**Indoor toy quadcopter**

**Who and why**
- Beginners from eight years up, who fly indoors and hit furniture. They need a small four-rotor toy that survives this.

**Business**
- 200,000 a year. Shop price about 30 dollars; factory cost at most 9 dollars.
- We are a toy maker with moulding, toolmaking, printing, sewing and packing lines. Regional suppliers offer stamping, springs, electronics, turned and headed parts, die casting, motors and cells.

**Size and flight**
- At most 190 x 190 mm, and 40 mm high.
- Flying mass 33 g. No camera, no payload.
- Hover for 0.12 h (about 7 minutes) on 3.7 V, at 5.5 W.
- On a half-used battery, lift at least a third above its own weight.
- Control from 20 m.

**Knocks and safety**
- A bump at 1 m/s does no damage. A harder one should cost only a cheap part that the owner can replace.
- A flat wall, met from any side, must not touch a propeller.
- Upside down on a flat floor, no weight may rest on the propellers.
- Power to a blocked rotor ends within 0.5 s.
- Battery changed by hand, without tools.
- Rooms up to 35 °C.

**Must work with**
- Our 2.4 GHz hand transmitter.
- Our USB charger: 4.2 V, 0.45 A, takes a keyed two-pin plug, 2.0 mm pitch.

**Standards**
- EN 71-1, EN 62115, RoHS.

## Design

Heights are from the floor. Lift, propeller torque and yield loads are estimates until tested.

## What seven minutes of hover asks

1. **Cell.** 5.5 W x 0.12 h = 0.66 Wh, or 0.18 Ah at 3.7 V. I take a 0.22 Ah lithium-polymer cell, 25 x 20 x 7 mm and 6 g. The charger's 4.2 V suits it.

2. **Large, slow propellers.** Ideal hover power rises as diameter falls: 45 mm propellers would need 67/45 = 1.5 times the power of 67 mm ones. I choose 67.2 mm, three blades, on an 82 mm square. That leaves 14.8 mm between neighbouring tips. The span is 2 x (41 + 48.3) = 178.6 mm with guards. I left the rest of the 190 mm unused, because longer arms and guards add mass.

3. **Geared brushed motors.** One propeller takes about 0.8 mN m at 8,500 rpm.
   - Driven directly, a 6 x 15 mm coreless motor (0.56 mN m/A, 1.3 ohm) would draw about 1.5 A and lose 1.5² x 1.3 = 2.9 W. Four would lose twice the power budget.
   - Through 32:9 at 85 %, the motor gives 0.8 / 3.56 / 0.85 = 0.26 mN m. It draws 0.55 A and loses 0.4 W.
   - Brushless motors would need 24 switches in place of four. The 9 dollar cost aim rules them out.

4. **Full throttle.** 1.5 mN m at 12,000 rpm asks 0.5 mN m and 0.95 A of each motor, 3.8 A in all. The cell's continuous rating is 25 x 0.22 = 5.5 A. The motor needs 2.5 V of back-EMF plus 1.2 V of drop. A fresh cell sags to 4.2 - 3.8 x 0.15 = 3.6 V, so the real top speed is slightly lower.

## A rotor that a child can knock

5. **Separate propeller shaft.** Motor and rotor axes are 6.15 mm apart. A hardened 1.45 mm shaft runs in two oil-filled bronze bushes whose outer faces are 10.6 mm apart. With 0.05 mm of play, the tip wanders about 0.05 / 10.6 x 33.6 = 0.16 mm. The shaft's head carries lift on the lower bush.

6. **Torque stays in plastic.** The acetal wheel and the propeller's D-shaped spindle are one piece. The shaft's knurl only holds the wheel on. The pinion is nylon, 2.0 mm wide against the wheel's 1.1 mm, so with the motor on its seat, 0.4 mm of end play never uncovers a tooth.

7. **Motor seat.** Five ribs with crush beads hold each motor, and a finger on the upper shell keeps it down. Floor vents and side windows cool it.

## Guards that give before the arms

8. **Arcs, not rings.** Full rings at this radius would be 96.6 mm across and overlap on 82 mm centres. Each rotor has to cover only its own 90° of wall headings, so a 102° arc is enough. The rim stands 12.1 mm outside the tips, and the spokes 10 mm. With 5 mm less, a diagonal bump at 1 m/s would reach the blades: it loads one guard alone, which would give at 5 N and need about 8 mm.

9. **Separate polypropylene guards.** Moulded into the shell, a bent guard would cost the whole shell. Instead, a collar hooks onto the pod without tools. Three spokes, 1.9 x 2.8 mm at the root, yield under a vertical load on the rim near 3 x 30 MPa x 2.5 mm³ / 40 mm = 5.6 N, and rounded corners bring that to 4.4 to 5.3 N. The arm's lower half is about 5 mm deep and should bear 7.3 N on the rim.

10. **Upside down.** A tab on each rim reaches 33.6 mm. The hubs reach 32.2 mm with end play taken up.

## One hollow body for cell, board and wires

11. **Two ABS shells, parted at 17.5 mm.** The alternative is a circuit board as the airframe. To reach the motors it would need a 73 mm square blank against 39 mm here, 3.5 times the area, and a knock would crack the electronics. The skins are 0.9 mm above and 0.95 mm below, where the flow path is long. Six screws close them, four of them beside the pods.

12. **Battery bay without a door.** The cell slides in from the tail under two keepers and a sprung tongue. The bay gives it 0.8 mm in each direction for tolerance and swelling. The barb reaches 2.1 mm down the cell's end. A post in the upper shell stops the tongue from being overbent.

13. **Board and wiring.**
    - The 0.6 mm two-layer board has a tab into each arm with that motor's socket.
    - Motor leads run inside the arms, in grooves beside the screws.
    - The 1.1 mm power leads leave through a 0.9 mm deep notch, where the shells pinch them.
    - A 30 mm aerial, about a quarter wave, lies under the canopy.
    - The plug matches the charger and serves as the switch.
    - A shunt measures motor current, and the firmware is to cut power 0.2 s after a rotor blocks.
    - Four stalled motors could draw at most 4.2 / (1.3/4 + 0.15) = 8.8 A. The plug carries 9 A, only 2 % more on an estimated cell resistance, so the cell's cut-off has to be set below that.

## Making 200,000 a year

- **Shells, guards, feet, propellers, gears, pinions:** injection moulded. This volume pays for the moulds. Both shells part flat at the joint and need no slides, so walls are drafted and openings lean.
- **Gears and pinions:** three-plate moulds with pin gates, which keep gate marks off the tooth flanks.
- **Shafts:** headed from stainless wire, knurled, hardened, then ground where they run.
- **Board:** etched and reflowed with lead-free solder.
- **Bought:** motors in two hands (with 2.4 mm of free shaft, as a longer one could hit the cowl), bushes, cell, connectors, sleeve, and 1.4 mm thread-forming screws.

## Assembly and repair

1. Press eight bushes into the lower shell.
2. Press pinions on the motors, and push the motors in, like hands on each diagonal.
3. Insert the shafts from below and press the wheels on from above.
4. Screw down the board, lay the motor leads in their grooves and plug them in.
5. Fit the upper shell and drive six screws from below.
6. Push each guard up and 1.2 mm toward its arm. Push on the feet.
7. Fit the propellers by hand of rotation, with one screw each.
8. Slide in the cell and join the plug.

Guards come off by hand, and propellers with one screw. To change a wheel or motor, open the shells and push the shaft out with a pin through the spindle.

## Check against the brief

The lighter shells called for below still have to be designed, and are not in the model yet. They hold up its release: without them, mass and hover power miss their targets.

- **Size:** met, 178.6 x 178.6 x 33.6 mm of 190 x 190 x 40 mm.
- **Mass, 33 g:** missed. Shells and feet 13.7, guards 3.8, motors 7.2, rotors 4.4, cell 6, board 1.7 and small parts 1.6 make an estimated 38.4 g. The shell walls are the main cause. The shells have to lose 5.4 g, about two fifths of their weight, in a way still to be worked out and knock-tested. The lower arms must stay stronger than the guards, and the walls thick enough to fill.
- **Hover power, 5.5 W:** missed on that mass. About 8,800 rpm takes 4 x 0.59 A x 2.6 V = 6.1 W, plus about 0.1 W for the board. At 33 g it falls to 4 x 0.51 A x 2.4 V = 4.9 W, plus the board. That is only 9 % below the limit, so it is to be measured.
- **Hover time, 0.12 h:** to be tested. It would use 6.2 x 0.12 / 0.81 = 92 % of the cell, and the cell's own resistance about 6 % more. The lighter shells would bring the 92 % down to 5.0 x 0.12 / 0.81 = 74 %.
- **Lift a third above weight:** to be tested. I estimate 65 g at 11,500 rpm. A half-used cell sags to about 10,750 rpm, which gives 57 g, or 1.5 times the weight.
- **20 m control with our transmitter:** to be tested.
- **Bump at 1 m/s:** to be tested. It carries ½ x 0.0384 x 1² = 0.0192 J, which two guards giving 4.4 N each would absorb in about 4 mm. A diagonal bump loads one guard alone, and 2 x 0.0192 / 4.4 = 8.7 mm fits the 10 mm between spokes and blades. These loads are for a push from above, so how far a level one bends the guard, and whether it springs back, are to be tested.
- **Cheap part gives first:** to be tested. The margin between 5.3 N and 7.3 N is small. If an arm breaks first, its lower half must be deepened.
- **Flat wall from any side:** met for an unbent guard, whose rim is outermost over each rotor's 90°. To be tested at speed, when the guards bend toward the blades: by the sum above, a diagonal bump at 1 m/s leaves only 10 - 8.7 = 1.3 mm.
- **Upside down:** not shown. The hubs are 1.4 mm clear, and still 1.4 - 0.25 x 41 / 10 = 0.4 mm if the guards tilt by the 0.25 mm play of their hooks, which lie 10 mm apart and 41 mm inside the tabs. How far the guards bend under 0.0384 x 9.8 / 4 = 0.09 N each has still to be worked out. If that uses up the 0.4 mm, the tabs must be taller.
- **Blocked rotor:** not shown. It is set to 0.2 s, of 0.5 s allowed, but trips only at 0.7 A over what the throttles call for. At full throttle the firmware's 4.5 A limit leaves just 4.5 - 3.8 = 0.7 A, so it may never trip. The threshold must be lowered.
- **Battery by hand:** layout met; latch force and life to be tested.
- **35 °C rooms:** to be tested, as the closed cowls let less rotor wash reach the motors.
- **Charger:** met for plug and voltage. Its 0.45 A is 0.45 / 0.22 = 2 times the cell's capacity per hour, which the cell's supplier has to confirm. The order demands a cell rated for it, as charging any other could start a fire.
- **RoHS:** specified for solder and connectors; supplier declarations to be collected. **EN 71-1, EN 62115:** to be tested.
- **Cost:** not costed. Quotes and moulding costs have to be summed against the 9 dollars. Brushed motors, moulded gears, moulds without slides, no battery door and no switch serve it.

Weak spots still open: the latch, the keepers and the lines where the lower arms and the bay meet the body keep sharp inside corners, and cracks would start there. These corners must be rounded before release. Open cowls would let hair into the gears, so the cowls cover wheel and pinion and close round the spindles, with a gap of 0.4 mm, or 0.8 mm at the flat. The short pinion and motor shaft fit under them without raising their tops. They have still to be tested with hair, before release. The lower shell's thin walls have still to prove that they fill.

design.py (build123d, millimetres) builds the pieces and their assembly, and ends with product, the parts list, where each made piece names the folder of its shop programs. Its other words: bodies: what moves as one, the first standing still; joins: how the copies of a body hold; joints: a tree, each at 0 in the pose drawn; stops: copies that meet at the end of a range; couples: gears, screws, belts and cables; cables: drawn only; order: each copy with the way it comes from, and how far; show: about six seconds of the product at work; limbs: a latch, tab or flap that bends as part of its piece; yearly: how many are made in a year; spec: the ratings, loads, sizes and flows of such a product; drives: what moves each axis; balances: it walks, flies, swims or balances. Part 1 of 2:

FILE: design.py
"""Toy quadcopter: two moulded shells, four geared rotors, four clip-on guards, a flight board and a cell.
The hand transmitter, the USB charger (4.2 V, 0.45 A; it takes the cell's plug) and two spare propellers are accessories, and are left out."""
import functools
import math

from build123d import *


# ---- Layout: nose toward +x. In a pod's own frame the rotor axis is z, and +x points outboard.
ROTOR_SPACING = 82
ROTOR_RADIUS = ROTOR_SPACING / math.sqrt(2)
# name: (bearing of the arm, bearing of one blade, hand: +1 turns anticlockwise seen from above)
ROTORS = {"front left": (45, 81.5, -1), "rear left": (135, 53.5, 1), "rear right": (225, 85, -1), "front right": (315, 11.5, 1)}
SEAM = 17.5  # height of the joint between the shells
WALL, LOWER_WALL, FLOOR = 0.9, 0.95, 1.0  # skins, the skin of the lower shell, and flat walls
COVE, RIB_COVE = 0.5, 0.25  # inside radii: between two walls, and at the root of a rib or boss
DRAFT = 1
RIB_DRAFT = 0.6
SHUT_OFF = 3  # lean of the openings where one mould half shuts on the other

# ---- Body. x, half width at the seam, ridge (y, z), foot of the spine (y, z), edge of the spine (y), crown (z)
CANOPY = [
    (-32, 6.4, 5.5, 26.4, 2.8, 24.2, 2.0, 24.7),
    (-26, 8.9, 6.6, 27.0, 3.4, 25.2, 2.6, 26.0),
    (-19, 11.9, 7.8, 27.3, 4.4, 26.3, 3.6, 27.4),
    (-12, 14.3, 9.0, 27.4, 5.6, 27.2, 4.8, 28.5),
    (-5, 15.2, 10.0, 27.0, 7.1, 27.7, 6.3, 29.0),
    (3, 14.9, 10.4, 26.1, 8.2, 27.3, 7.5, 28.7),
    (11, 13.5, 9.8, 24.7, 7.8, 25.8, 7.1, 27.1),
    (17, 11.5, 8.3, 22.8, 6.6, 23.7, 6.0, 24.8),
    (22, 8.7, 6.6, 20.8, 5.4, 21.4, 4.8, 22.3),
    (27, 5.0, 4.4, 18.5, 3.9, 18.7, 3.5, 19.2),
]
NOSE, TAIL = CANOPY[-1][0], -31
TAIL_LEAN = 3
TAIL_COVE = [(-0.1, 1.3), (0.1, 0.6), (0.35, 0.27), (0.8, 0.02), (2, -0.4)]  # ahead of the tail's wall and in from the skin, in cove radii
RIDGE, SPINE_FOOT, SPINE_EDGE = 2, 3, 4  # the corners of a section; an arm or a keel has only the first
ROOT_BLEND = 2
# Belly pan under each row of the canopy: half width and height of its keel
PAN = [(5.0, 15.9), (7.0, 15.7), (8.6, 15.1), (9.0, 13.6), (9.0, 12.4), (9.0, 12.0), (8.4, 12.2), (7.2, 13.3), (5.6, 14.6), (3.4, 16.1)]
# Arm and cowl, in the pod's frame. x, half width at the seam, half width of the crest, crest (z), fullness of the flank
ARM = [
    (-46, 7.4, 3.2, 23.2, 0.45), (-38, 5.6, 2.5, 22.4, 0.45), (-29, 4.5, 2.1, 22.0, 0.5), (-20, 3.7, 1.9, 21.9, 0.6),
    (-14, 3.7, 2.1, 22.0, 0.65), (-9, 4.7, 2.9, 22.2, 0.7), (-4, 6.1, 4.5, 22.4, 0.9), (0, 6.7, 5.1, 22.4, 0.9),
]
# The lower arm is deep enough to carry a knock on the guard by itself: the guard gives first
KEEL = [12.6, 12.6, 12.7, 12.5, 12.2]  # height under the first rows of the arm
KEEL_END = (-8.5, 4.3, 2.3, 11.9)  # its last row, inside the pod

# ---- Pods: egg-shaped, from a circle on the rotor axis and a smaller one inboard
POD_LENGTH = 7
POD_R, POD_INBOARD_R = 6.7, 5.3
COWL_HOLE_D = 4.6  # the cowl closes round the gear's spindle, to keep hair out of the teeth
POD_FLOOR = 7
POD_TAPER = 5
GATE_X = ROTOR_SPACING / 2 + POD_R - 0.6  # flats on the front pods keep the gate marks clear of the guards
FOOT_WALL, FOOT_SOLE, FOOT_GRIP, FOOT_EDGE = 0.65, 0.65, 0.2, 1.5
CUP_R, CUP_LEAD_R, CUP_LEAD_X, CUP_BOTTOM = 4, 2.1, -9.3, FOOT_SOLE  # closed motor cup with its lead channel
LEDGE, LEAD_CHANNEL_R = 0.6, 0.95  # the leads turn round under the ledge, inside the cup
RIB, RIB_BEARINGS, RIB_TOP, CRUSH = 1.1, (0, 90, 145, -145, -90), 16.5, 0.04  # five ribs round the motor, each with a crush bead
WEB_BEARING = 55  # two webs brace the shaft tube up to the seam
LUG_R, LUG_LENGTH, LUG_HEIGHT = 5.0, 1.2, 0.8  # a lug on each web centres the cowl on the gear
POD_VENT_D, POD_VENT_R, POD_VENT_PITCH = 1.8, 3.8, 90  # rotor wash cools the motor through the floor
WINDOW_X, WINDOW_WIDTH, WINDOW_TOP = -3.4, 2.8, 10.8  # and through a window low in each side

# ---- Drive: coreless motor 6 x 15 and one spur stage
MOTOR_D, MOTOR_LENGTH, MOTOR_Z = 6, 15, 3.4
MOTOR_SHAFT_D, MOTOR_SHAFT_OUT, MOTOR_FLOAT = 0.8, 2.4, 0.2  # the shaft ends below the cowl's roof
MOTOR_KNURL_D, PINION_BORE = 0.88, 0.79
MODULE, PRESSURE_ANGLE, SHIFT, DEDENDUM, BACKLASH = 0.3, 20, 0.4, 1.4, 0.1
PINION_TEETH, GEAR_TEETH = 9, 32
MOTOR_X = -MODULE * (PINION_TEETH + GEAR_TEETH) / 2
PINION_Z, PINION_WIDTH = 18.6, 2.0
GEAR_Z, GEAR_WIDTH = 18.9, 1.1
GEAR_WINDOWS, GEAR_WINDOW_D, GEAR_WINDOW_R = 5, 1.2, 2.85
SPINDLE_D, SPINDLE_FLAT, SPINDLE_TOP = 3.6, 1.4, 29.9
BUSH_BORE, BUSH_D, BUSH_LENGTH, BUSH_PLAY = 1.5, 3, 2, 0.05
SHAFT_D = BUSH_BORE - BUSH_PLAY
SHAFT_LENGTH, SHAFT_HEAD_D, SHAFT_HEAD, SHAFT_Z = 16, 2.4, 0.6, 7.9
KNURL_D, KNURL_LENGTH, KNURL_STEP = 1.3, 3.7, 0.3  # the crests rise to 1.4, and pass the bushes with 0.1 to spare
KNOCK_OUT_D = 0.9  # a pin through the spindle pushes the shaft out, to change a gear or a motor
END_PLAY = 0.4
BUSH_Z = (SHAFT_Z + END_PLAY / 2, GEAR_Z - END_PLAY / 2 - BUSH_LENGTH)
TUBE_D, TUBE_BORE, TUBE_TOP = 4.9, 2.3, 18.3
PRESS = 0.04  # interference on the diameter, in the gear and at the foot of the motor's socket
BUSH_PRESS = 0.02  # 0.7 % of strain, which ABS bears for good; each bush is also shut in, by a shoulder and by the gear or the shaft's head
LEAD_IN = 0.3

# ---- Propeller
PROP_R = 33.6
HUB_D, HUB_TOP, HUB_WAIST, HUB_BOTTOM, HUB_WEB = 5.6, 32, 30.4, 23.5, 0.9
HUB_PLAY = 0.1
# Plan of a clockwise blade: the straight edge leads, the cornered one trails
BLADE_LEAD = [(1.5, -1.5), (17, -2.8), (PROP_R - 0.2, -2.4)]
BLADE_TRAIL = [(PROP_R - 0.2, 2.6), (8.5, 7.3), (1.5, 0.6)]
BLADE_TIP_R = 1.2
# x, leading edge (y, z), trailing edge (y, z), camber, thickness
BLADE = [
    (1, -2.2, 31.1, 9.0, 25.9, 0.7, 1.15),
    (9, -2.7, 31.1, 7.6, 27.1, 0.6, 1.0),
    (17, -3.0, 31.1, 6.0, 28.2, 0.5, 0.9),
    (25, -3.0, 31.0, 4.5, 29.1, 0.4, 0.8),
    (34.5, -2.7, 30.9, 2.8, 29.8, 0.25, 0.75),
]
BLADE_EDGE = 0.5

# ---- Guard
RIM_R, RIM_Z, RIM_WIDTH, RIM_HEIGHT, RIM_ARC = 47, 30.4, 2.6, 2.0, 102  # a diagonal bump bends one guard by 8.7
SPOKE_ANGLE, SPOKE_WIDTH, SPOKE_HEIGHT = 38.5, 1.9, 1.6
SPOKE_Z, SPOKE_ROOT_HEIGHT = 16.4, 2.8  # the spokes deepen toward the pod
SPOKE_PATH = [(POD_R - 0.5, SPOKE_Z), (9, SPOKE_Z), (41.6, 23), (44.7, RIM_Z), (RIM_R, RIM_Z)]
TAB_ARC, TAB_TOP, TAB_THICK = 12, 33.6, 1.1
COLLAR_BOTTOM, COLLAR_TOP, COLLAR_END = 12.2, SEAM, -6.6
HOOK_X, HOOK_WIDTH, HOOK_Z, HOOK_BARB, HOOK_PLAY = -3.7, 2.2, 14.2, 0.65, 0.25
GUARD_PUSH = 1.2  # the guard comes up from below, and is then pushed home toward the arm

# ---- Screws: thread-forming, 1.4 x 6 in the shells and 1.4 x 4 elsewhere; the friction of the formed thread locks them
SCREW_D, SCREW_LENGTH, SHELL_SCREW_LENGTH, SCREW_HEAD_D, SCREW_HEAD = 1.4, 4, 6, 2.7, 1.15
PILOT_D, CLEAR_D, COUNTERBORE_D, BOSS_D, TIP_ROOM = 1.12, 1.6, 3.1, 3.0, 0.55
ARM_SCREW_X, ARM_SEAT, ARM_POST_D = -14.5, 14.5, CLEAR_D + 2 * LOWER_WALL  # hard by the pod
GROOVE_FLOOR, GROOVE_Y = ARM_SEAT + FLOOR, 2.15  # the motor leads pass the screw in a groove, well below the seam
BODY_SCREW_X, BODY_SEATS, BODY_BOSS_CORE = (18.5, -26.5), (15.5, 16.5), (5.2, 7.3)  # place, seat and cored depth of the two bosses in the canopy
SPIGOT, SPIGOT_PLAY = 1.0, 0.15

# ---- Cell and bay. The bay takes a cell that is 0.5 over in length and width and has swollen by a tenth.
CELL_LENGTH, CELL_WIDTH, CELL_HEIGHT = 25, 20, 7
BELLY, CELL_SWELL, CELL_PLAY = 4.7, 0.8, 0.4
BAY_HALF, BAY_FRONT = CELL_WIDTH / 2 + CELL_PLAY, CELL_LENGTH / 2 + CELL_PLAY
BAY_FLOOR, BAY_CORNER = BELLY + FLOOR, 0.7
BAY_ROOF = BAY_FLOOR + CELL_HEIGHT + CELL_SWELL
BAY_MOUTH, MOUTH_LEAN, FLARE, FLARE_LENGTH = -17.4, 4, 0.8, 2.6
FINGER_X, FINGER_R = -18.6, 7.5  # a notch in the floor lets a fingertip push the cell home and lift the latch
RAMP = 30  # of the lead-ins on latch and keepers
KEEPER_X, KEEPER_LENGTH, KEEPER_REACH, KEEPER_THICK, KEEPER_LEAD_IN = -5.5, 7, 2.8, 1.1, 1.5
# The latch is a tapered tongue that slopes from the bay's roof down to the cell. It rides on a swollen cell, so its barb reaches 2.1 down a new one and 1.8 down that.
TONGUE_Z, TONGUE_WIDTH, TONGUE_ROOT, TONGUE_NECK = BAY_FLOOR + CELL_HEIGHT + 0.1, 5.8, 2.8, 1.2
CATCH, TONGUE_BARB, BARB_LAND, TONGUE_END = -BAY_FRONT, 2.2, 0.5, -19.5
STOP_X, STOP_Z, STOP_D = -16.5, SEAM + 0.2, 1.8  # a post in the canopy stops it before it is overbent

# ---- Board. A tab reaches into each arm, and carries that motor's socket (Molex Pico-EZmate 78171-0002).
BOARD_LENGTH, BOARD_WIDTH, BOARD_THICK = 30, 25, 0.6
BOARD_TOP = SEAM + BOARD_THICK
BOARD_TAB = [(12, 4.0), (25, 2.8)]  # distance from the middle, half width
POST_SPACING = 24.6
PEG_D = 1.4
MOTOR_SOCKET_R, MOTOR_PIN_PITCH = 22.1, 1.2
MOTOR_SOCKET_SIZE, MOTOR_PLUG_SIZE, MOTOR_PLUG_Z = (4.5, 4.2, 1.4), (3.9, 3.1, 1.25), 0.3
POWER_PADS = ((-13.5, -8.4), (-5.7, -7.3))  # plus and minus
AERIAL_PAD = (13.4, 8.2)
POWER_NOTCH = (-23.2, -9.8, 45, 2.4, 0.9)  # x, y, bearing, width, depth; the shells pinch the leads here
POWER_NOTCH_LENGTH = 6.4  # its floor runs out flat into the sloping pan, so that no edge stands under the leads

# ---- Battery connector, 2.0 mm pitch, behind the tail
PLUG_AT, PLUG_BEARING, PIN_PITCH = (-45.8, 2.6, 14), 245, 2.0
PLUG_SIZE, SOCKET_SIZE, PLUG_DEPTH = (7.5, 4.0, 2.8), (5.5, 5.2, 4.0), 3.2
SOCKET_TAIL, SOCKET_TAIL_BEARING = (6, 2.6, 3), 72
SLEEVE_LAP, SLEEVE_LENGTH, SLEEVE_WALL = 1.2, 5.2, 0.3
POWER_LEAD_D, MOTOR_LEAD_D = 1.1, 0.5

ARMS = [Rot(0, 0, arm) for arm, _, _ in ROTORS.values()]
PODS = [arm * Pos(ROTOR_RADIUS, 0) for arm in ARMS]
ROUND_MOTOR = [Pos(MOTOR_X, 0) * Rot(0, 0, bearing) for bearing in RIB_BEARINGS]
ARM_SCREWS = [(pod * Pos(ARM_SCREW_X, 0)).position for pod in PODS]
BODY_SCREWS = [Vector(x, 0) for x in BODY_SCREW_X]
SHELL_SEATS = [*(Vector(p.X, p.Y, ARM_SEAT) for p in ARM_SCREWS), *(Vector(x, 0, z) for x, z in zip(BODY_SCREW_X, BODY_SEATS))]
BOARD_SCREWS = [Vector(s, s) * POST_SPACING / 2 for s in (1, -1)]
BOARD_PEGS = [Vector(s, -s) * POST_SPACING / 2 for s in (1, -1)]
TAIL_ROOT = Pos(SOCKET_SIZE[0] - 1.6, SOCKET_SIZE[1] / 2 - 1) * Rot(0, 0, SOCKET_TAIL_BEARING)
UP, DOWN = (Align.CENTER, Align.CENTER, Align.MIN), (Align.CENTER, Align.CENTER, Align.MAX)


def slope(degrees):
    return math.tan(math.radians(degrees))


def level(z):
    return Plane.XY.offset(z)


# ---------------------------------------------------------------- sketches and skins
def egg(z, big, small, big_x=0, small_x=-POD_LENGTH):
    """Two circles on the x axis and their tangents."""
    turn = math.degrees(math.acos((small - big) / (big_x - small_x)))
    with BuildSketch(level(z)) as sketch:
        with BuildLine():
            outboard = CenterArc((big_x, 0), big, -turn, 2 * turn)
            inboard = CenterArc((small_x, 0), small, turn, 360 - 2 * turn)
            Line(outboard @ 1, inboard @ 0)
            Line(inboard @ 1, outboard @ 0)
        make_face()
    return sketch.sketch


def pod_outline(z, offset=0):
    """The tapered pod at height z, larger by offset."""
    offset -= (SEAM - z) * slope(POD_TAPER)
    return egg(z, POD_R + offset, POD_INBOARD_R + offset)


def cup_outline(z, offset=0):
    """The motor cup at height z, larger by offset."""
    offset -= (POD_FLOOR - z) * slope(RIB_DRAFT)
    return egg(z, CUP_R + offset, CUP_LEAD_R + offset, MOTOR_X, CUP_LEAD_X)


def section(x, half, coves=()):
    """An outline across x from its right half: a round flank on three points, facets, and a crown on the last point. The corners named in coves are rounded."""
    points, across = [Vector(x, y, z) for y, z in half], lambda point: Vector(x, -point.Y, point.Z)
    curves = [Edge.make_bezier(*points[:3]), *map(Edge.make_line, points[2:-2], points[3:-1]), Edge.make_bezier(*points[-2:], across(points[-2]))]
    right, start = [], 0
    for corner, (curve, following) in enumerate(zip(curves, curves[1:]), RIDGE):
        reach = (corner in coves) * min(0.1 + COVE * slope((curve % 1).get_angle(following % 0) / 2), 0.45 * curve.length, 0.45 * following.length)
        end = 1 - reach / curve.length
        right.append(curve.trim(start, end))
        start = reach / following.length
        if reach:
            right.append(Edge.make_spline([curve @ end, following @ start], [curve % end, following % start]))
    edge, way = curves[-1] @ start, curves[-1] % start
    crown = Edge.make_bezier(edge, edge - way * edge.Y / way.Y, across(edge))
    return Face(Wire([*right, crown, *(curve.mirror(Plane.XZ) for curve in right[::-1]), Edge.make_line(across(points[0]), points[0])]))


def even(rows, count=15):
    """Rows at even steps of x, on smooth curves through the given ones: a loft through uneven sections ripples."""
    rates = [[(v - u) / (b[0] - a[0]) for u, v in zip(a, b)] for a, b in zip(rows, rows[1:])]
    slopes = [rates[0], *([(p + q) / 2 for p, q in zip(a, b)] for a, b in zip(rates, rates[1:])), rates[-1]]
    out = []
    for i in range(count):
        x = rows[0][0] + (rows[-1][0] - rows[0][0]) * i / (count - 1)
        k = max(k for k, row in enumerate(rows[:-1]) if row[0] <= x)
        h = rows[k + 1][0] - rows[k][0]
        t = (x - rows[k][0]) / h
        out.append([a + (b - a) * t * t * (3 - 2 * t) + h * t * (1 - t) * (p * (1 - t) - q * t) for a, b, p, q in zip(*rows[k:k + 2], *slopes[k:k + 2])])
    return out


def inset(rows, wall, side):
    """Half sections (x, points) moved inward by wall, square to the skin. side: +1 above the seam, -1 below."""
    out = []
    for i, (x, half) in enumerate(rows):
        (x0, before), (x1, after) = rows[max(i - 1, 0)], rows[min(i + 1, len(rows) - 1)]
        lines = []
        for k in range(len(half) - 1):
            along = (Vector(half[k + 1]) - Vector(half[k])).normalized()
            normal = Vector(-along.Y, along.X) * side
            drift = (Vector(after[k]) + Vector(after[k + 1]) - Vector(before[k]) - Vector(before[k + 1])) / (2 * (x1 - x0))
            lines.append((normal, normal.dot(Vector(half[k])) + wall * math.hypot(1, normal.dot(drift))))
        lines = [(Vector(0, 1), half[0][1] - side * wall), *lines, (Vector(1, 0), 0)]
        out.append((x, [((c * m.Y - d * n.Y) / n.cross(m).Z, (d * n.X - c * m.X) / n.cross(m).Z) for (n, c), (m, d) in zip(lines, lines[1:])]))
    return out


def skin(rows, wall, side, coves=()):
    """A smooth solid through half sections, less a wall."""
    with BuildPart() as body:
        loft([section(x, half, coves) for x, half in inset(rows, wall, side)])
    return body.part


def flank(width, y, z, side, knee=0.6):
    """Three points of a flank that starts just past the seam, with draft, and ends at (y, z)."""
    return [(width, SEAM - 0.5 * side), (width - min(0.06 * abs(z - SEAM), 0.2 * (width - y)), SEAM + knee * (z - SEAM)), (y, z)]


def trimmed(body, wall, side):
    """The body between its blunt nose and its leaning tail."""
    with BuildPart() as part:
        add(body)
        split(bisect_by=Plane((TAIL + wall, 0, SEAM), z_dir=(1, 0, -side * slope(TAIL_LEAN))))
        if wall:
            split(bisect_by=Plane((NOSE - wall, 0, SEAM), z_dir=(-1, 0, -side * slope(TAIL_LEAN))))
    return part.part


def tail_cove(rows, wall, side, coves):
    """The ring that fills the inside corner between the skin and the tail's leaning wall."""
    with BuildPart() as rounded:
        outlines = []
        for ahead, inward in TAIL_COVE:
            x, ((x0, rear), (x1, front)) = TAIL + wall + ahead * COVE, inset(rows, wall + inward * COVE, side)[:2]
            outlines.append(section(x, [[u + (v - u) * (x - x0) / (x1 - x0) for u, v in zip(p, q)] for p, q in zip(rear, front)], coves))
        loft(outlines, ruled=True)
    with BuildPart() as ring:
        with Locations((TAIL, 0, SEAM)):
            Box(2 * (x - TAIL), 30, 30)
        add(rounded.part, mode=Mode.SUBTRACT)
    hinge = Pos(TAIL + wall, 0, SEAM)
    return hinge * Rot(0, side * TAIL_LEAN, 0) * hinge.inverse() * ring.part


@functools.cache
def upper_body(wall):
    """Canopy, arm tops and pod cowls as one solid, less a wall."""
    canopy = [(x, [*flank(w, ry, rz, 1), (fy, fz), (sy, top - 0.3), (0, top + 0.3)]) for x, w, ry, rz, fy, fz, sy, top in even(CANOPY)]
    crest = [(x, [*flank(w, c, top - 0.05, 1, knee), (0, top + 0.05)]) for x, w, c, top, knee in even(ARM)]
    coves = {0: [SPINE_FOOT], WALL: [RIDGE, SPINE_EDGE]}.get(wall, [])  # the corners that are hollow, outside and inside
    with BuildSketch() as half_end:
        add(Plane.YZ.to_local_coords(section(*inset(crest, wall, 1)[-1], coves)))
        split(bisect_by=Plane.YZ, keep=Keep.BOTTOM)
    with BuildPart() as arm:
        add(skin(crest, wall, 1, coves))
        revolve(Plane.YZ * half_end.sketch, Axis.Z, 180)
    middle = trimmed(skin(canopy, wall, 1, coves), wall, 1)
    with BuildPart() as body:
        add(middle)
        if wall == WALL:
            add(tail_cove(canopy, wall, 1, coves), mode=Mode.SUBTRACT)
        with Locations(*PODS):
            add(arm.part)
        if not wall:
            split(bisect_by=level(SEAM - 0.3))
            roots = new_edges(middle, *(pod * arm.part for pod in PODS), combined=body.part)
            fillet([edge for edge in roots if edge.center().Z > SEAM], ROOT_BLEND)
    return body.part


def bay(z0, z1, wall, past=0):
    """The cell's room from z0 to z1, plus a wall, with its flared, leaning mouth moved back by past."""
    outlines = []
    for z in (z0, z1):
        grown = wall + (z - BAY_FLOOR) * slope(RIB_DRAFT)
        mouth, half = BAY_MOUTH - (z - BELLY) * slope(MOUTH_LEAN), BAY_HALF + grown
        side = [(BAY_FRONT + grown, half), (mouth + FLARE_LENGTH, half), (mouth - past, half + FLARE * (1 + past / FLARE_LENGTH))]
        with BuildSketch(level(z)) as outline:
            Polygon(*side, *[(x, -y) for x, y in side[::-1]], align=None)
            fillet(outline.vertices().group_by(Axis.X)[-1], BAY_CORNER + wall)
        outlines.append(outline.sketch)
    with BuildPart() as box:
        loft(outlines, ruled=True)
        fillet(box.edges().group_by(Axis.Z)[0].sort_by(Axis.X)[1:], COVE + wall)
    return box.part


def pan_rows():
    return [(x, [*flank(w, half, z + 0.1, -1, 0.45), (0, z - 0.1)]) for x, w, half, z in even([(*row[:2], *keel) for row, keel in zip(CANOPY, PAN)])]


def keel_rows():
    return [(x, [*flank(w, c + 0.2, z + 0.1, -1), (0, z - 0.1)]) for x, w, c, z in even([*((*row[:3], z) for row, z in zip(ARM, KEEL)), KEEL_END], 12)]


@functools.cache
def lower_body(wall):
    """Belly pan, arm floors, pods and motor cups as one solid, less a part of the wall."""
    with BuildPart() as arm:
        add(skin(keel_rows(), wall, -1))
        flat = wall * FLOOR / LOWER_WALL
        loft([pod_outline(POD_FLOOR + flat, -wall), pod_outline(SEAM + 0.4 + flat, -wall)], ruled=True)
        if not wall:
            split(bisect_by=level(SEAM + 0.2), keep=Keep.BOTTOM)
            fillet(arm.edges().filter_by_position(Axis.X, ARM_SCREW_X, KEEL_END[0]).filter_by_position(Axis.Z, KEEL_END[-1], SEAM).filter_by(GeomType.BSPLINE), COVE)
        loft([cup_outline(CUP_BOTTOM + flat, -flat), cup_outline(POD_FLOOR + FLOOR, -flat)], ruled=True)
        if not wall:
            fillet(arm.edges(Select.NEW), RIB_COVE)
            fillet(arm.edges().group_by(Axis.Z)[0], FOOT_EDGE - FOOT_WALL)
    with BuildPart() as body:
        add(trimmed(skin(pan_rows(), wall, -1), wall, -1))
        with Locations(*PODS):
            add(arm.part)
    return body.part


def arm_room():
    """The room in one lower arm and its pod, with coves at the feet of its walls, ribs and bosses."""
    top = SEAM + 1.4
    # the shaft tube, its two webs, and the ribs round the motor
    with BuildPart() as tube:
        with BuildSketch(level(POD_FLOOR)):
            Circle(TUBE_D / 2 + (TUBE_TOP - POD_FLOOR) * slope(RIB_DRAFT))
        extrude(amount=top + 1 - POD_FLOOR, taper=RIB_DRAFT)
    with BuildPart() as ribs:
        with Locations(level(POD_FLOOR)):
            with PolarLocations((TUBE_D / 2 + POD_R) / 2, 2, -WEB_BEARING, 2 * WEB_BEARING, endpoint=True):
                add(tapered_box(POD_R - 1, RIB + 0.05, top + 1 - POD_FLOOR, RIB_DRAFT))
        with Locations(*ROUND_MOTOR):
            with Locations((MOTOR_D / 2 + 1, 0, POD_FLOOR)):
                add(tapered_box(3, RIB, RIB_TOP - POD_FLOOR, RIB_DRAFT))
    # a low bridge across the arm takes the screw's head
    with BuildPart() as bridge:
        with BuildSketch(level(GROOVE_FLOOR)):
            with Locations((ARM_SCREW_X, 0)):
                Rectangle(COUNTERBORE_D + 2 * LOWER_WALL, 2 * POD_R)
        extrude(amount=KEEL_END[-1] - GROOVE_FLOOR, taper=-DRAFT)
        fillet(bridge.edges().group_by(Axis.Z)[-1].filter_by(Axis.Y), COVE)
    with BuildPart() as keel:
        add(skin(keel_rows(), LOWER_WALL, -1, [RIDGE]))
        add(bridge.part, mode=Mode.SUBTRACT)
        fillet(keel.edges(Select.NEW), RIB_COVE)
        # on it stands a post, with a lead's groove on each side
        with BuildSketch(level(SEAM + 0.5)):
            with Locations((ARM_SCREW_X, 0)):
                Circle(ARM_POST_D / 2)
        extrude(amount=ARM_SEAT - SEAM, taper=-RIB_DRAFT, mode=Mode.SUBTRACT)
        fillet(keel.edges(Select.NEW), RIB_COVE)
        add(ribs.part, mode=Mode.SUBTRACT)
    with BuildPart() as room:
        loft([pod_outline(POD_FLOOR + FLOOR, -LOWER_WALL), pod_outline(top, -LOWER_WALL)], ruled=True)
        fillet(room.edges().group_by(Axis.Z)[0], COVE)
        add([tube.part, ribs.part], mode=Mode.SUBTRACT)
        fillet(room.edges(Select.NEW).filter_by_position(Axis.Z, POD_FLOOR, SEAM), RIB_COVE)
        add(keel.part)
    return room.part


def side_planes(x, z):
    """On the pod's two flat sides: x along the wall, y outward."""
    turn = math.asin((POD_R - POD_INBOARD_R) / POD_LENGTH)
    y = (POD_R - (SEAM - z) * slope(POD_TAPER) + x * math.sin(turn)) / math.cos(turn)
    return [Plane((x, side * y, z), x_dir=(side * math.cos(turn), math.sin(turn), 0), z_dir=(0, 0, 1)) for side in (1, -1)]


def hook_planes():
    """On the pod's two flat sides and on its outboard end, at the height of the sills."""
    reach = POD_R - (SEAM - HOOK_Z) * slope(POD_TAPER)
    return [*side_planes(HOOK_X, HOOK_Z), Plane((reach, 0, HOOK_Z), x_dir=(0, -1, 0), z_dir=(0, 0, 1))]


def tapered_box(length, width, height, taper):
    """A box on z = 0 whose sides lean in by taper."""
    with BuildPart() as box:
        with BuildSketch():
            Rectangle(length, width)
        extrude(amount=height, taper=taper)
    return box.part


def under(line, bottom):
    """Across the bay, all that lies between the height bottom and a line of points (x, z)."""
    with BuildPart() as prism:
        with BuildSketch(Plane.XZ):
            with BuildLine():
                Polyline((line[0][0], bottom), *line, (line[-1][0], bottom), close=True)
            make_face()
        extrude(amount=2 * BAY_HALF, both=True)
    return prism.part


def keepers(bottom, roof, outer, lean):
    """A tapered block at each side of the bay, up to a roof that rises toward the mouth; its back stands at y = outer on the belly, and leans in."""
    rear, front = KEEPER_X - KEEPER_LENGTH / 2, KEEPER_X + KEEPER_LENGTH / 2
    knee = rear + (BAY_ROOF - BELLY) * slope(SHUT_OFF) + KEEPER_LEAD_IN / slope(RAMP)
    with BuildPart() as blocks:
        with Locations((KEEPER_X, BAY_HALF, BELLY - 1)):
            add(tapered_box(KEEPER_LENGTH, 2 * KEEPER_REACH, SEAM - BELLY, SHUT_OFF))
        split(bisect_by=Plane((0, outer, BELLY), z_dir=(0, -1, -slope(lean))))
        add(under([(rear, roof + (knee - rear) * slope(RAMP)), (knee, roof), (front, roof)], bottom), mode=Mode.INTERSECT)
        mirror(about=Plane.XZ)
    return blocks.part


def tongue_block(line, bottom):
    """The latch tongue's plan, tapered, from the height bottom up to a line of points (x, z)."""
    grown = (TONGUE_Z - BELLY + 1) * slope(SHUT_OFF)
    with BuildPart() as block:
        with Locations((-grown, 0, BELLY - 1)):
            add(tapered_box(-2 * TONGUE_END, TONGUE_WIDTH + 2 * grown, SEAM - BELLY, SHUT_OFF))
        add(under(line, bottom), mode=Mode.INTERSECT)
    return block.part


def tongue_ramp(x):
    """The height of the latch's lead-in at x."""
    return TONGUE_Z - TONGUE_BARB + (CATCH - BARB_LAND - x) * slope(RAMP)


def tongue():
    """The latch down to the bay's floor: it thins from its root to the barb, runs on level under the stop, and turns up at its end."""
    neck, lip = TONGUE_Z + TONGUE_NECK, tongue_ramp(TONGUE_END) + FLOOR
    line = [(TONGUE_END - 1, lip), (TONGUE_END + FLOOR, lip), (STOP_X - STOP_D / 2 - 0.3, neck), (CATCH, neck), (BAY_FRONT + FLOOR / 2, BAY_ROOF + TONGUE_ROOT)]
    return tongue_block(line, BELLY + FLOOR / 2)


def bay_windows():
    """The room under the two keepers and under the latch with its barb, open through the floor."""
    tip, barb = TONGUE_END - 1, TONGUE_Z - TONGUE_BARB
    line = [(tip, tongue_ramp(tip)), (CATCH - BARB_LAND, barb), (CATCH, barb), (CATCH + 0.03, TONGUE_Z), (BAY_FRONT, BAY_ROOF)]
    with BuildPart() as windows:
        add(tongue_block(line, BELLY - 0.5))
        split(bisect_by=Plane((BAY_FRONT - 0.03, 0, BELLY), z_dir=(-1, 0, -slope(RIB_DRAFT))))
        add(keepers(BELLY - 0.5, BAY_ROOF, BAY_HALF - 0.05, RIB_DRAFT))
    return windows.part


def pod_windows():
    """The window low in each side of each pod; it runs out through the edge of the floor."""
    bottom = POD_FLOOR - 0.2
    with BuildPart() as windows:
        with Locations(*(pod * plane.location for pod in PODS for plane in side_planes(WINDOW_X, bottom))):
            add(tapered_box(WINDOW_WIDTH, 2 * LOWER_WALL + 0.3, WINDOW_TOP - bottom, POD_TAPER))
    return windows.part


def shut_offs():
    """The notch in the tail round the latch's end, the notch that grips the power lead, and the sills that the guards hook on."""
    x, y, bearing, width, depth = POWER_NOTCH
    with BuildPart() as openings:
        with Locations((TONGUE_END + 1, 0, TONGUE_Z - 1)):
            add(tapered_box(4, TONGUE_WIDTH + 2, SEAM - TONGUE_Z + 2, -SHUT_OFF))
        with Locations(Pos(x, y, SEAM - depth) * Rot(0, 0, bearing)):
            add(tapered_box(POWER_NOTCH_LENGTH, width, 2 * depth, -SHUT_OFF))
        with Locations(*(pod * plane.location for pod in PODS for plane in hook_planes())):
            add(tapered_box(HOOK_WIDTH + 0.3, 2.6, SEAM - HOOK_Z + 1, -SHUT_OFF))
    return openings.part


def gear_outline(z, teeth, shift, addendum, thinning):
    """Involute teeth, the first on +x."""
    pitch, angle = MODULE * teeth / 2, math.radians(PRESSURE_ANGLE)
    base, root, tip = pitch * math.cos(angle), pitch + MODULE * (shift - DEDENDUM), pitch + MODULE * (shift + addendum)
    half = (MODULE * (math.pi / 2 + 2 * shift * math.tan(angle)) - thinning) / (2 * pitch) + math.tan(angle) - angle

    def point(r, tooth, side):
        roll = math.acos(min(base / r, 1))
        a = 2 * math.pi * tooth / teeth + side * (half - math.tan(roll) + roll)
        return r * math.cos(a), r * math.sin(a)

    radii = [base + (tip - base) * f for f in (0, 0.15, 0.5, 1)]
    with BuildSketch(level(z)) as sketch:
        with BuildLine():
            for k in range(teeth):
                for side in (-1, 1):
                    Line(point(root, k, side), point(base, k, side))
                    Spline(*[point(r, k, side) for r in radii])
                Line(point(tip, k, -1), point(tip, k, 1))
                Line(point(root, k, 1), point(root, k + 1, -1))
        make_face()
    return sketch.sketch


def spindle_outline(z, play=0):
    """The D of the gear's spindle, which drives the propeller; it widens downward by its draft."""
    play += 2 * (SPINDLE_TOP - z) * slope(RIB_DRAFT)
    with BuildSketch(level(z)) as sketch:
        Circle((SPINDLE_D + play) / 2)
        with Locations((SPINDLE_FLAT + play / 2, 0)):
            Rectangle(SPINDLE_D, SPINDLE_D, align=(Align.MIN, Align.CENTER), mode=Mode.SUBTRACT)
    return sketch.sketch


def blade_section(x, lead_y, lead_z, trail_y, trail_z, camber, thickness):
    """A cambered section, thickest in the middle."""
    mid_y, mid_z, edge = (lead_y + trail_y) / 2, (lead_z + trail_z) / 2 + camber, BLADE_EDGE / 2
    with BuildSketch(Plane.YZ.offset(x)) as sketch:
        with BuildLine():
            back = ThreePointArc((lead_y, lead_z + edge), (mid_y, mid_z + thickness / 2), (trail_y, trail_z + edge))
            face = ThreePointArc((trail_y, trail_z - edge), (mid_y, mid_z - thickness / 2), (lead_y, lead_z - edge))
            Line(back @ 1, face @ 0)
            Line(face @ 1, back @ 0)
        make_face()
    return sketch.sketch


def blade_sheet():
    """The twisted, cambered sheet that a blade is cut from."""
    with BuildPart() as sheet:
        loft([blade_section(*row) for row in BLADE])
    return sheet.part


def blade_plan():
    """One clockwise blade seen from above."""
    with BuildSketch() as sketch:
        with BuildLine():
            ThreePointArc(*BLADE_LEAD)
            ThreePointArc(BLADE_LEAD[-1], (PROP_R, 0), BLADE_TRAIL[0])
            Polyline(*BLADE_TRAIL, BLADE_LEAD[0])
        make_face()
        fillet(sketch.vertices().filter_by_position(Axis.X, HUB_D, PROP_R), BLADE_TIP_R)
    return sketch.sketch


def turned(profile):
    """A half section (r, z) for a revolve about z."""
    with BuildSketch(Plane.XZ) as sketch:
        with BuildLine():
            Polyline(*profile, close=True)
        make_face()
    return sketch.sketch


# ---------------------------------------------------------------- made pieces
def make_upper_shell():
    with BuildPart() as room:
        add(upper_body(WALL))
        # screw bosses
        with BuildSketch(level(SEAM - 2)):
            with Locations(*ARM_SCREWS, *BODY_SCREWS):
                Circle(BOSS_D / 2)
        extrude(amount=14, taper=-RIB_DRAFT, mode=Mode.SUBTRACT)
        fillet(room.edges(Select.NEW).filter_by_position(Axis.Z, SEAM, HUB_TOP), RIB_COVE)
        # the latch's stop
        with BuildSketch(level(STOP_Z)):
            with Locations((STOP_X, 0)):
                Circle(STOP_D / 2)
        extrude(amount=12, taper=-RIB_DRAFT, mode=Mode.SUBTRACT)
        fillet(room.edges(Select.NEW), RIB_COVE)
        # a finger in each cowl keeps the motor down
        with Locations(*PODS):
            with Locations((MOTOR_X - MOTOR_D / 2 + 0.1, 0, MOTOR_Z + MOTOR_LENGTH + MOTOR_FLOAT)):
                add(tapered_box(RIB, 2 * RIB, 5, -DRAFT), mode=Mode.SUBTRACT)
        fillet(room.edges(Select.NEW), RIB_COVE)
    with BuildPart() as opening:
        with Locations((0, 0, GEAR_Z + GEAR_WIDTH)):
            Cylinder(COWL_HOLE_D / 2, 4, align=UP)
    with BuildPart() as shell:
        add(upper_body(0))
        add(room.part, mode=Mode.SUBTRACT)
        split(bisect_by=level(SEAM))
        # a hole for each gear's spindle
        with Locations(*PODS):
            add(opening.part, mode=Mode.SUBTRACT)
        with Locations(level(SEAM)):
            with Locations(*ARM_SCREWS):
                Cylinder(PILOT_D / 2, ARM_SEAT + SHELL_SCREW_LENGTH + TIP_ROOM - SEAM, align=UP, mode=Mode.SUBTRACT)
            for place, depth in zip(BODY_SCREWS, BODY_BOSS_CORE):
                with Locations(place):
                    Cylinder(PILOT_D / 2, depth, align=UP, mode=Mode.SUBTRACT)
    return shell.part


def make_lower_shell():
    # a crush bead has an upright crest and drafted flanks: it holds the motor true up to its pinion
    with BuildPart() as bead:
        for z, back, crest in ((MOTOR_Z + 0.2, 0, 0.2), (RIB_TOP - 1.2, 0, 0.05), (RIB_TOP - 0.7, 0.25, 0.05)):
            with BuildSketch(level(z)):
                Polygon((back, crest), (back, -crest), (back + 0.3, -crest - 0.2), (back + 0.3, crest + 0.2), align=None)
        loft(ruled=True)
    # bores for motor, leads, air and bushes
    with BuildPart() as bores:
        seat, mouth = (MOTOR_D - PRESS) / 2, RIB_TOP - 2 * LEAD_IN
        wide = seat + (mouth - MOTOR_Z) * slope(DRAFT)
        revolve(Pos(MOTOR_X, 0) * turned([
            (0, MOTOR_Z), (seat, MOTOR_Z), (wide, mouth), (wide + LEAD_IN, RIB_TOP + LEAD_IN), (0, RIB_TOP + LEAD_IN)]), Axis((MOTOR_X, 0, 0), (0, 0, 1)))
        with Locations(*ROUND_MOTOR):
            with Locations((MOTOR_D / 2 - CRUSH, 0)):
                add(bead.part, mode=Mode.SUBTRACT)
        with BuildSketch(level(POD_FLOOR)):
            with PolarLocations(POD_VENT_R, 3, -POD_VENT_PITCH, 2 * POD_VENT_PITCH, endpoint=True):
                Circle(POD_VENT_D / 2)
        extrude(amount=FLOOR + COVE)
        extrude(egg(CUP_BOTTOM + FLOOR, MOTOR_D / 2 - LEDGE, LEAD_CHANNEL_R, MOTOR_X, CUP_LEAD_X), amount=POD_FLOOR + COVE - CUP_BOTTOM, taper=-DRAFT)
        fillet(bores.edges().group_by(Axis.Z)[0], COVE)
        seat, lower_stop = (BUSH_D - BUSH_PRESS) / 2, BUSH_Z[0] + BUSH_LENGTH
        revolve(turned([
            (0, POD_FLOOR), (seat + 0.35, POD_FLOOR), (seat + 0.3, BUSH_Z[0]), (seat, BUSH_Z[0] + LEAD_IN), (seat, lower_stop), (TUBE_BORE / 2, lower_stop),
            (TUBE_BORE / 2 + 0.12, BUSH_Z[1]), (seat, BUSH_Z[1]), (seat, TUBE_TOP - LEAD_IN), (seat + 0.15, TUBE_TOP), (0, TUBE_TOP)]), Axis.Z)
    with BuildPart() as room:
        add(trimmed(skin(pan_rows(), LOWER_WALL, -1, [RIDGE]), LOWER_WALL, -1))
        add(tail_cove(pan_rows(), LOWER_WALL, -1, [RIDGE]), mode=Mode.SUBTRACT)
        with Locations(*PODS):
            add(arm_room())
        split(bisect_by=Plane((GATE_X - FLOOR, 0, SEAM), z_dir=(-1, 0, slope(DRAFT))))
        # bosses under the body's screws, and posts for the board
        for places, d in ((BODY_SCREWS, COUNTERBORE_D + 2), (BOARD_SCREWS + BOARD_PEGS, BOSS_D)):
            with BuildSketch(level(SEAM + 2)):
                with Locations(*places):
                    Circle(d / 2)
            extrude(amount=min(KEEL) - SEAM - 2, taper=-RIB_DRAFT, mode=Mode.SUBTRACT)
            fillet(room.edges(Select.NEW).filter_by_position(Axis.Z, BELLY, SEAM), RIB_COVE)
        # the latch's root runs on into the front boss
        with Locations(((BAY_FRONT + BODY_SCREW_X[0]) / 2, 0, BAY_FLOOR)):
            add(tapered_box(BODY_SCREW_X[0] - BAY_FRONT, TONGUE_WIDTH - 0.6, BAY_ROOF + TONGUE_ROOT - BAY_FLOOR, DRAFT), mode=Mode.SUBTRACT)
    # the cell's bay, open toward the tail and lowered under the board, with two keepers and the latch over the cell
    with BuildPart() as box:
        add(bay(BELLY, SEAM + 0.2, FLOOR))
        with Locations((0, 0, BAY_ROOF + FLOOR)):
            Box(BOARD_LENGTH + 1, BOARD_WIDTH + 1, SEAM, align=UP, mode=Mode.SUBTRACT)
    with BuildPart() as shell:
        add(lower_body(0))
        split(bisect_by=Plane((GATE_X, 0, SEAM), z_dir=(-1, 0, slope(DRAFT))))
        add(room.part, mode=Mode.SUBTRACT)
        add(box.part)
        add(bay(BAY_FLOOR, SEAM + 1, 0, past=0.2), mode=Mode.SUBTRACT)
        add(shut_offs(), mode=Mode.SUBTRACT)
        add(keepers(BAY_FLOOR + 0.1, BAY_ROOF + KEEPER_THICK, BAY_HALF + FLOOR - 0.1, 0))
        add(tongue())
        add(bay_windows(), mode=Mode.SUBTRACT)
        with Locations((FINGER_X, 0, BELLY)):
            Cylinder(FINGER_R, FLOOR, align=UP, mode=Mode.SUBTRACT)
        split(bisect_by=level(SEAM), keep=Keep.BOTTOM)
        with Locations(*PODS):
            with Locations((0, 0, SEAM)):
                Cone(TUBE_D / 2 + (TUBE_TOP - SEAM) * slope(RIB_DRAFT), TUBE_D / 2 - 0.05, TUBE_TOP - SEAM, align=UP)
                with PolarLocations(LUG_R, 2, -WEB_BEARING, 2 * WEB_BEARING, endpoint=True):
                    add(tapered_box(LUG_LENGTH, WALL, LUG_HEIGHT, 2 * SHUT_OFF))
            add(bores.part, mode=Mode.SUBTRACT)
        add(pod_windows(), mode=Mode.SUBTRACT)
        # spigots that set the upper shell, and the screw holes
        with BuildSketch(level(SEAM)):
            with Locations(*BODY_SCREWS):
                Circle(COUNTERBORE_D / 2 + 1)
                Circle((BOSS_D + SPIGOT_PLAY) / 2 + 0.03, mode=Mode.SUBTRACT)
        extrude(amount=SPIGOT)
        with Locations(*SHELL_SEATS):
            Cone(COUNTERBORE_D / 2 + 0.08, COUNTERBORE_D / 2, 5, align=DOWN, mode=Mode.SUBTRACT)
            Cylinder(CLEAR_D / 2, SEAM - ARM_SEAT, align=UP, mode=Mode.SUBTRACT)
        with Locations(level(SEAM)):
            with Locations(*BOARD_SCREWS):
                depth = SCREW_LENGTH - BOARD_THICK + TIP_ROOM
                Cone(PILOT_D / 2 - depth * slope(RIB_DRAFT), PILOT_D / 2, depth, align=DOWN, mode=Mode.SUBTRACT)
            with Locations(*BOARD_PEGS):
                Cone(PEG_D / 2, PEG_D / 2 - 0.15, 2 * BOARD_THICK, align=UP)
    return shell.part


def make_guard():
    (x0, z0), (x1, _), (x2, z2), (x3, z3), (x4, _) = SPOKE_PATH
    half, root = SPOKE_HEIGHT / 2, z0 + SPOKE_HEIGHT / 2 - SPOKE_ROOT_HEIGHT
    with BuildPart() as spoke:
        with BuildSketch(Plane.XZ) as side:
            with BuildLine():
                Polyline(
                    (x0, z0 + half), (x1 - 0.1, z0 + half), (x2 - 0.55, z2 + 0.7), (x3 - 0.55, z3 + half), (x4, z3 + half),
                    (x4, z3 - half), (x3 + 0.55, z3 - half), (x2 + 0.55, z2 - 0.7), (x1, root), (x0, root), close=True)
            make_face()
            fillet(side.vertices().filter_by_position(Axis.X, x0 + 1, x4 - 0.1), 1.2)
        extrude(amount=SPOKE_WIDTH / 2, both=True)
        fillet([edge for edge in spoke.edges() if abs(edge.center().Y) > 0.1 and x0 + 0.1 < edge.center().X < x4 - 0.1], 0.55)
    with BuildPart() as rim:
        with BuildSketch(Plane.XZ.rotated((0, 0, -RIM_ARC / 2))):
            with Locations((RIM_R, RIM_Z)):
                RectangleRounded(RIM_WIDTH, RIM_HEIGHT, 0.85)
        revolve(axis=Axis.Z, revolution_arc=RIM_ARC)
        fillet([edge for end in rim.faces().sort_by(SortBy.AREA).filter_by(lambda f: f.geom_type == GeomType.PLANE and abs(f.normal_at().Z) < 0.1) for edge in end.edges()], 0.6)
        # the tab on the middle of the rim
        with BuildSketch(Plane.XZ.rotated((0, 0, -TAB_ARC / 2))):
            with Locations((RIM_R + 0.3, RIM_Z)):
                Trapezoid(TAB_THICK + 0.3, TAB_TOP - RIM_Z, 87, align=(Align.CENTER, Align.MIN))
        revolve(axis=Axis.Z, revolution_arc=TAB_ARC)
    with BuildPart() as hook:
        top = SEAM - HOOK_Z - HOOK_PLAY
        tip = top * slope(SHUT_OFF) - HOOK_BARB
        with BuildSketch(Plane.YZ):
            with BuildLine():
                Polyline((WALL / 2, 0), (-HOOK_BARB, 0), (tip, top - 0.5), (tip + 0.2, top), (WALL / 2, top), close=True)
            make_face()
        extrude(amount=HOOK_WIDTH / 2, both=True)
    with BuildPart() as guard:
        # a collar, open toward the arm, lies on the taper of the pod
        loft([pod_outline(COLLAR_BOTTOM, WALL), pod_outline(SPOKE_Z, WALL), pod_outline(COLLAR_TOP, WALL - 0.2)], ruled=True)
        with PolarLocations(0, 3, -SPOKE_ANGLE, 2 * SPOKE_ANGLE, endpoint=True):
            add(spoke.part)
        add(rim.part)
        loft([pod_outline(COLLAR_BOTTOM - 1), pod_outline(COLLAR_TOP + 1)], ruled=True, mode=Mode.SUBTRACT)
        split(bisect_by=Plane((COLLAR_END, 0, COLLAR_TOP), z_dir=(1, 0, slope(3))))
        # three hooks sit between the pod's sills and the cowl's rim, and the two at the sides snap in; each has a window under it
        with Locations(*hook_planes()):
            add(hook.part)
            Box(HOOK_WIDTH, 4, HOOK_Z - COLLAR_BOTTOM + 1, align=DOWN, mode=Mode.SUBTRACT)
    return guard.part


def make_foot():
    with BuildPart() as foot:
        loft([cup_outline(0, FOOT_WALL - 0.15), cup_outline(POD_FLOOR, FOOT_WALL)], ruled=True)
        fillet(foot.edges().group_by(Axis.Z)[0], FOOT_EDGE)
        with BuildPart(mode=Mode.SUBTRACT) as room:
            loft([cup_outline(FOOT_SOLE, -FOOT_GRIP), cup_outline(POD_FLOOR, -FOOT_GRIP)], ruled=True)
            fillet(room.edges().group_by(Axis.Z)[0], FOOT_EDGE - FOOT_WALL)
        # the mouth's lead-in clears the cove at the cup's root
        chamfer(foot.faces().sort_by(Axis.Z)[-1].inner_wires()[0].edges(), RIB_COVE)
    return foot.part


def make_propeller_cw():
    with BuildPart() as blade:
        add(blade_sheet())
        extrude(blade_plan(), amount=HUB_TOP + 1, dir=(0, 0, 1), mode=Mode.INTERSECT)
    with BuildPart() as propeller:
        r = HUB_D / 2
        revolve(turned([(0, HUB_BOTTOM), (r - 0.1, HUB_BOTTOM), (r, HUB_WAIST), (r - 0.05, HUB_TOP), (0, HUB_TOP)]), Axis.Z)
        fillet(propeller.edges().group_by(Axis.Z)[-1], 0.4)
        with PolarLocations(0, 3):
            add(blade.part)
        # D bore for the spindle
        loft([spindle_outline(HUB_BOTTOM, HUB_PLAY + LEAD_IN), spindle_outline(HUB_BOTTOM + LEAD_IN, HUB_PLAY), spindle_outline(SPINDLE_TOP, HUB_PLAY)], ruled=True, mode=Mode.SUBTRACT)
        with Locations((0, 0, HUB_TOP)):
            CounterBoreHole(CLEAR_D / 2, COUNTERBORE_D / 2, HUB_TOP - SPINDLE_TOP - HUB_WEB, HUB_TOP - SPINDLE_TOP)
    return propeller.part


def make_propeller_ccw():
    with BuildPart() as propeller:
        add(make_propeller_cw())
        mirror(about=Plane.XZ, mode=Mode.REPLACE)
    return propeller.part


def make_main_gear():
    with BuildPart() as gear:
        extrude(gear_outline(GEAR_Z, GEAR_TEETH, -SHIFT, 1, BACKLASH), amount=GEAR_WIDTH)
        with Locations((0, 0, GEAR_Z)):
            with PolarLocations(GEAR_WINDOW_R, GEAR_WINDOWS):
                Cylinder(GEAR_WINDOW_D / 2, GEAR_WIDTH, align=UP, mode=Mode.SUBTRACT)
        extrude(spindle_outline(GEAR_Z + GEAR_WIDTH), amount=SPINDLE_TOP - GEAR_Z - GEAR_WIDTH, taper=RIB_DRAFT)
        chamfer(gear.edges().group_by(Axis.Z)[-1], 0.2)
        with Locations((0, 0, SPINDLE_TOP)):
            Cylinder(PILOT_D / 2, SCREW_LENGTH - HUB_WEB + TIP_ROOM, align=DOWN, mode=Mode.SUBTRACT)
        # the bore centres on the ground shank, grips the knurl, and stops on the shaft's point
        r, grip, end = (SHAFT_D - PRESS) / 2, (KNURL_D - PRESS) / 2, SHAFT_Z + SHAFT_LENGTH
        revolve(turned([
            (0, GEAR_Z), (r + 0.15, GEAR_Z), (r, GEAR_Z + LEAD_IN), (r, end - KNURL_LENGTH - KNURL_STEP), (grip, end - KNURL_LENGTH), (grip, end - LEAD_IN),
            (grip - 0.13, end), (KNOCK_OUT_D / 2, end), (KNOCK_OUT_D / 2, SPINDLE_TOP), (0, SPINDLE_TOP)]), Axis.Z, mode=Mode.SUBTRACT)
    return gear.part


def make_pinion():
    with BuildPart() as pinion:
        extrude(gear_outline(0, PINION_TEETH, SHIFT, 0.95, 0), amount=PINION_WIDTH)
        Cylinder(PINION_BORE / 2, PINION_WIDTH, align=UP, mode=Mode.SUBTRACT)
        chamfer(pinion.edges().filter_by(GeomType.CIRCLE), 0.1)
    return pinion.part


def make_shaft():
    """The head takes the rotor's lift; the far end is stepped down and knurled for the gear."""
    # the knurl is drawn plain, at the size of its blank
    r, step = SHAFT_D / 2, SHAFT_LENGTH - KNURL_LENGTH
    with BuildPart() as shaft:
        revolve(turned([(0, 0), (r, 0), (r, step - KNURL_STEP), (KNURL_D / 2, step), (KNURL_D / 2, SHAFT_LENGTH), (0, SHAFT_LENGTH)]), Axis.Z)
        Cylinder(SHAFT_HEAD_D / 2, SHAFT_HEAD, align=DOWN)
        chamfer(shaft.edges().group_by(Axis.Z)[-1], LEAD_IN, 0.15)
        fillet(shaft.edges().group_by(Axis.Z)[0], 0.2)
    return shaft.part


def make_flight_board():
    with BuildPart() as board:
        with BuildSketch() as outline:
            Rectangle(BOARD_LENGTH, BOARD_WIDTH)
            with Locations(*ARMS):
                Polygon(*[(r, -half) for r, half in BOARD_TAB], *BOARD_TAB[::-1], align=None)
            fillet(outline.vertices(), 0.8)
            with Locations(*BOARD_SCREWS, *BOARD_PEGS):
                Circle(CLEAR_D / 2, mode=Mode.SUBTRACT)
        extrude(amount=BOARD_THICK)
    return board.part

# ---------------------------------------------------------------- bought pieces
def make_motor():
    """Can and end cap, with the sleeve that carries the magnet and both bearings."""
    r, bore = MOTOR_D / 2, MOTOR_SHAFT_D / 2 + 0.02
    with BuildPart() as motor:
        Cylinder(r, MOTOR_LENGTH, align=UP)
        fillet(motor.edges().group_by(Axis.Z)[-1], 0.3)
        revolve(turned([
            (0, 0.8), (1.2, 0.8), (1.2, 1.4), (2.65, 1.4), (2.65, 14.6), (1.2, 14.6), (1.2, 13), (2.0, 13), (2.0, 4.4), (bore, 4.4),
            (bore, 5.8), (0.7, 5.8), (0.7, 13.6), (bore, 13.6), (bore, MOTOR_LENGTH), (0, MOTOR_LENGTH)]), Axis.Z, mode=Mode.SUBTRACT)
    return motor.part


def make_motor_rotor():
    """Shaft, commutator and hollow winding; the shaft's end has a straight knurl for the pinion."""
    r, top = MOTOR_SHAFT_D / 2, MOTOR_LENGTH + MOTOR_SHAFT_OUT
    with BuildPart() as rotor:
        revolve(turned([
            (0, 0.85), (r, 0.85), (r, 1.5), (0.8, 1.5), (0.8, 3.3), (2.5, 3.3), (2.5, 13.9), (2.15, 13.9), (2.15, 4.2), (r, 4.2),
            (r, top - 0.15), (r - 0.15, top), (0, top)]), Axis.Z)
        with BuildSketch(level(PINION_Z - MOTOR_Z + LEAD_IN)):
            with PolarLocations(MOTOR_KNURL_D / 2 - 0.1, 6):
                RegularPolygon(0.1, 4)
        extrude(amount=PINION_WIDTH - LEAD_IN)
    return rotor.part


def make_bush():
    with BuildPart() as bush:
        Cylinder(BUSH_D / 2, BUSH_LENGTH, align=UP)
        chamfer(bush.edges().filter_by(GeomType.CIRCLE), 0.15)
        Cylinder(BUSH_BORE / 2, BUSH_LENGTH, align=UP, mode=Mode.SUBTRACT)
    return bush.part


def make_screw(length):
    """Pan head with a cross recess, thread-forming."""
    with BuildPart() as screw:
        Cylinder(SCREW_HEAD_D / 2, SCREW_HEAD, align=UP)
        fillet(screw.edges().group_by(Axis.Z)[-1], 0.5)
        r = SCREW_D / 2
        revolve(turned([(0, 0), (r, 0), (r, 1.1 - length), (0.15, -length), (0, -length)]), Axis.Z)
        with BuildSketch(level(SCREW_HEAD)):
            Rectangle(1.6, 0.4)
            Rectangle(0.4, 1.6)
        extrude(amount=-0.7, mode=Mode.SUBTRACT)
    return screw.part


def make_cell():
    with BuildPart() as cell:
        Box(CELL_LENGTH, CELL_WIDTH, CELL_HEIGHT, align=UP)
        fillet(cell.edges().filter_by(Axis.X), 1.5)
    return cell.part


def motor_plug_outline(z, squeeze=0):
    """The plug in its socket, with the leads toward +x; one cut corner keys it."""
    length, width, _ = MOTOR_PLUG_SIZE
    with BuildSketch(level(z)) as sketch:
        with Locations((MOTOR_SOCKET_SIZE[0] / 2, 0)):
            Rectangle(length, width - squeeze, align=(Align.MAX, Align.CENTER))
        chamfer(sketch.vertices().group_by(Axis.X)[0].sort_by(Axis.Y)[0], 0.7)
    return sketch.sketch


def make_motor_socket():
    """Soldered to the board; the plug is pressed into it from above."""
    # its contacts and solder tags are left out
    with BuildPart() as socket:
        Box(*MOTOR_SOCKET_SIZE, align=UP)
        extrude(motor_plug_outline(MOTOR_PLUG_Z, PRESS), amount=MOTOR_SOCKET_SIZE[2], mode=Mode.SUBTRACT)
    return socket.part


def make_motor_plug():
    with BuildPart() as plug:
        extrude(motor_plug_outline(MOTOR_PLUG_Z), amount=MOTOR_PLUG_SIZE[2])
    return plug.part


def make_battery_plug():
    """Along x, with the socket's mouth at the origin; the rib on top keys it."""
    # the two contacts of plug and socket are left out
    length, width, height = PLUG_SIZE
    with BuildPart() as plug:
        with Locations((PLUG_DEPTH - length / 2, 0, 0)):
            Box(length, width, height)
            with Locations((0, 0, height / 2)):
                Box(length, 1, 0.6, align=UP)
    return plug.part


def make_power_socket():
    """Shroud with a keyway, and the angled tail that covers its solder tags."""
    length, width, height = SOCKET_SIZE
    with BuildPart() as socket:
        Box(length, width, height, align=(Align.MIN, Align.CENTER, Align.CENTER))
        with Locations(TAIL_ROOT):
            Box(*SOCKET_TAIL, align=(Align.MIN, Align.CENTER, Align.CENTER))
        Box(2 * PLUG_DEPTH, *PLUG_SIZE[1:], mode=Mode.SUBTRACT)
        Box(2 * PLUG_DEPTH, 1.2, height, align=UP, mode=Mode.SUBTRACT)
    return socket.part


def make_sleeve():
    """Heat-shrink tubing along x, drawn down from the end of the socket's tail to its two leads."""
    _, width, height = SOCKET_TAIL
    tail, leads = (width - PRESS, height - PRESS), (2 * POWER_LEAD_D + 0.2, POWER_LEAD_D + 0.1)
    stations = [(-SLEEVE_LAP, tail), (0.2, tail), (1.8, leads), (SLEEVE_LENGTH - SLEEVE_LAP, leads)]
    with BuildPart() as sleeve:
        for wall, mode in ((SLEEVE_WALL, Mode.ADD), (0, Mode.SUBTRACT)):
            for x, (w, h) in stations:
                with BuildSketch(Plane.YZ.offset(x)):
                    RectangleRounded(w + 2 * wall, h + 2 * wall, wall + 0.05)
            loft(ruled=True, mode=mode)
    return sleeve.part


# ---------------------------------------------------------------- places
SPINS = [pod * Rot(0, 0, blade - arm) for pod, (arm, blade, _) in zip(PODS, ROTORS.values())]
MOTORS = [pod * Pos(MOTOR_X, 0, MOTOR_Z) for pod in PODS]
PINIONS = [pod * Pos(MOTOR_X, 0, PINION_Z) * Rot(0, 0, (180 - (blade - arm) * GEAR_TEETH) / PINION_TEETH) for pod, (arm, blade, _) in zip(PODS, ROTORS.values())]
MOTOR_SOCKETS = [arm * Pos(MOTOR_SOCKET_R, 0, BOARD_TOP) for arm in ARMS]
CONNECTOR = Pos(*PLUG_AT) * Rot(0, 0, PLUG_BEARING)
SOCKET_TAGS = CONNECTOR * TAIL_ROOT * Pos(SOCKET_TAIL[0], 0)
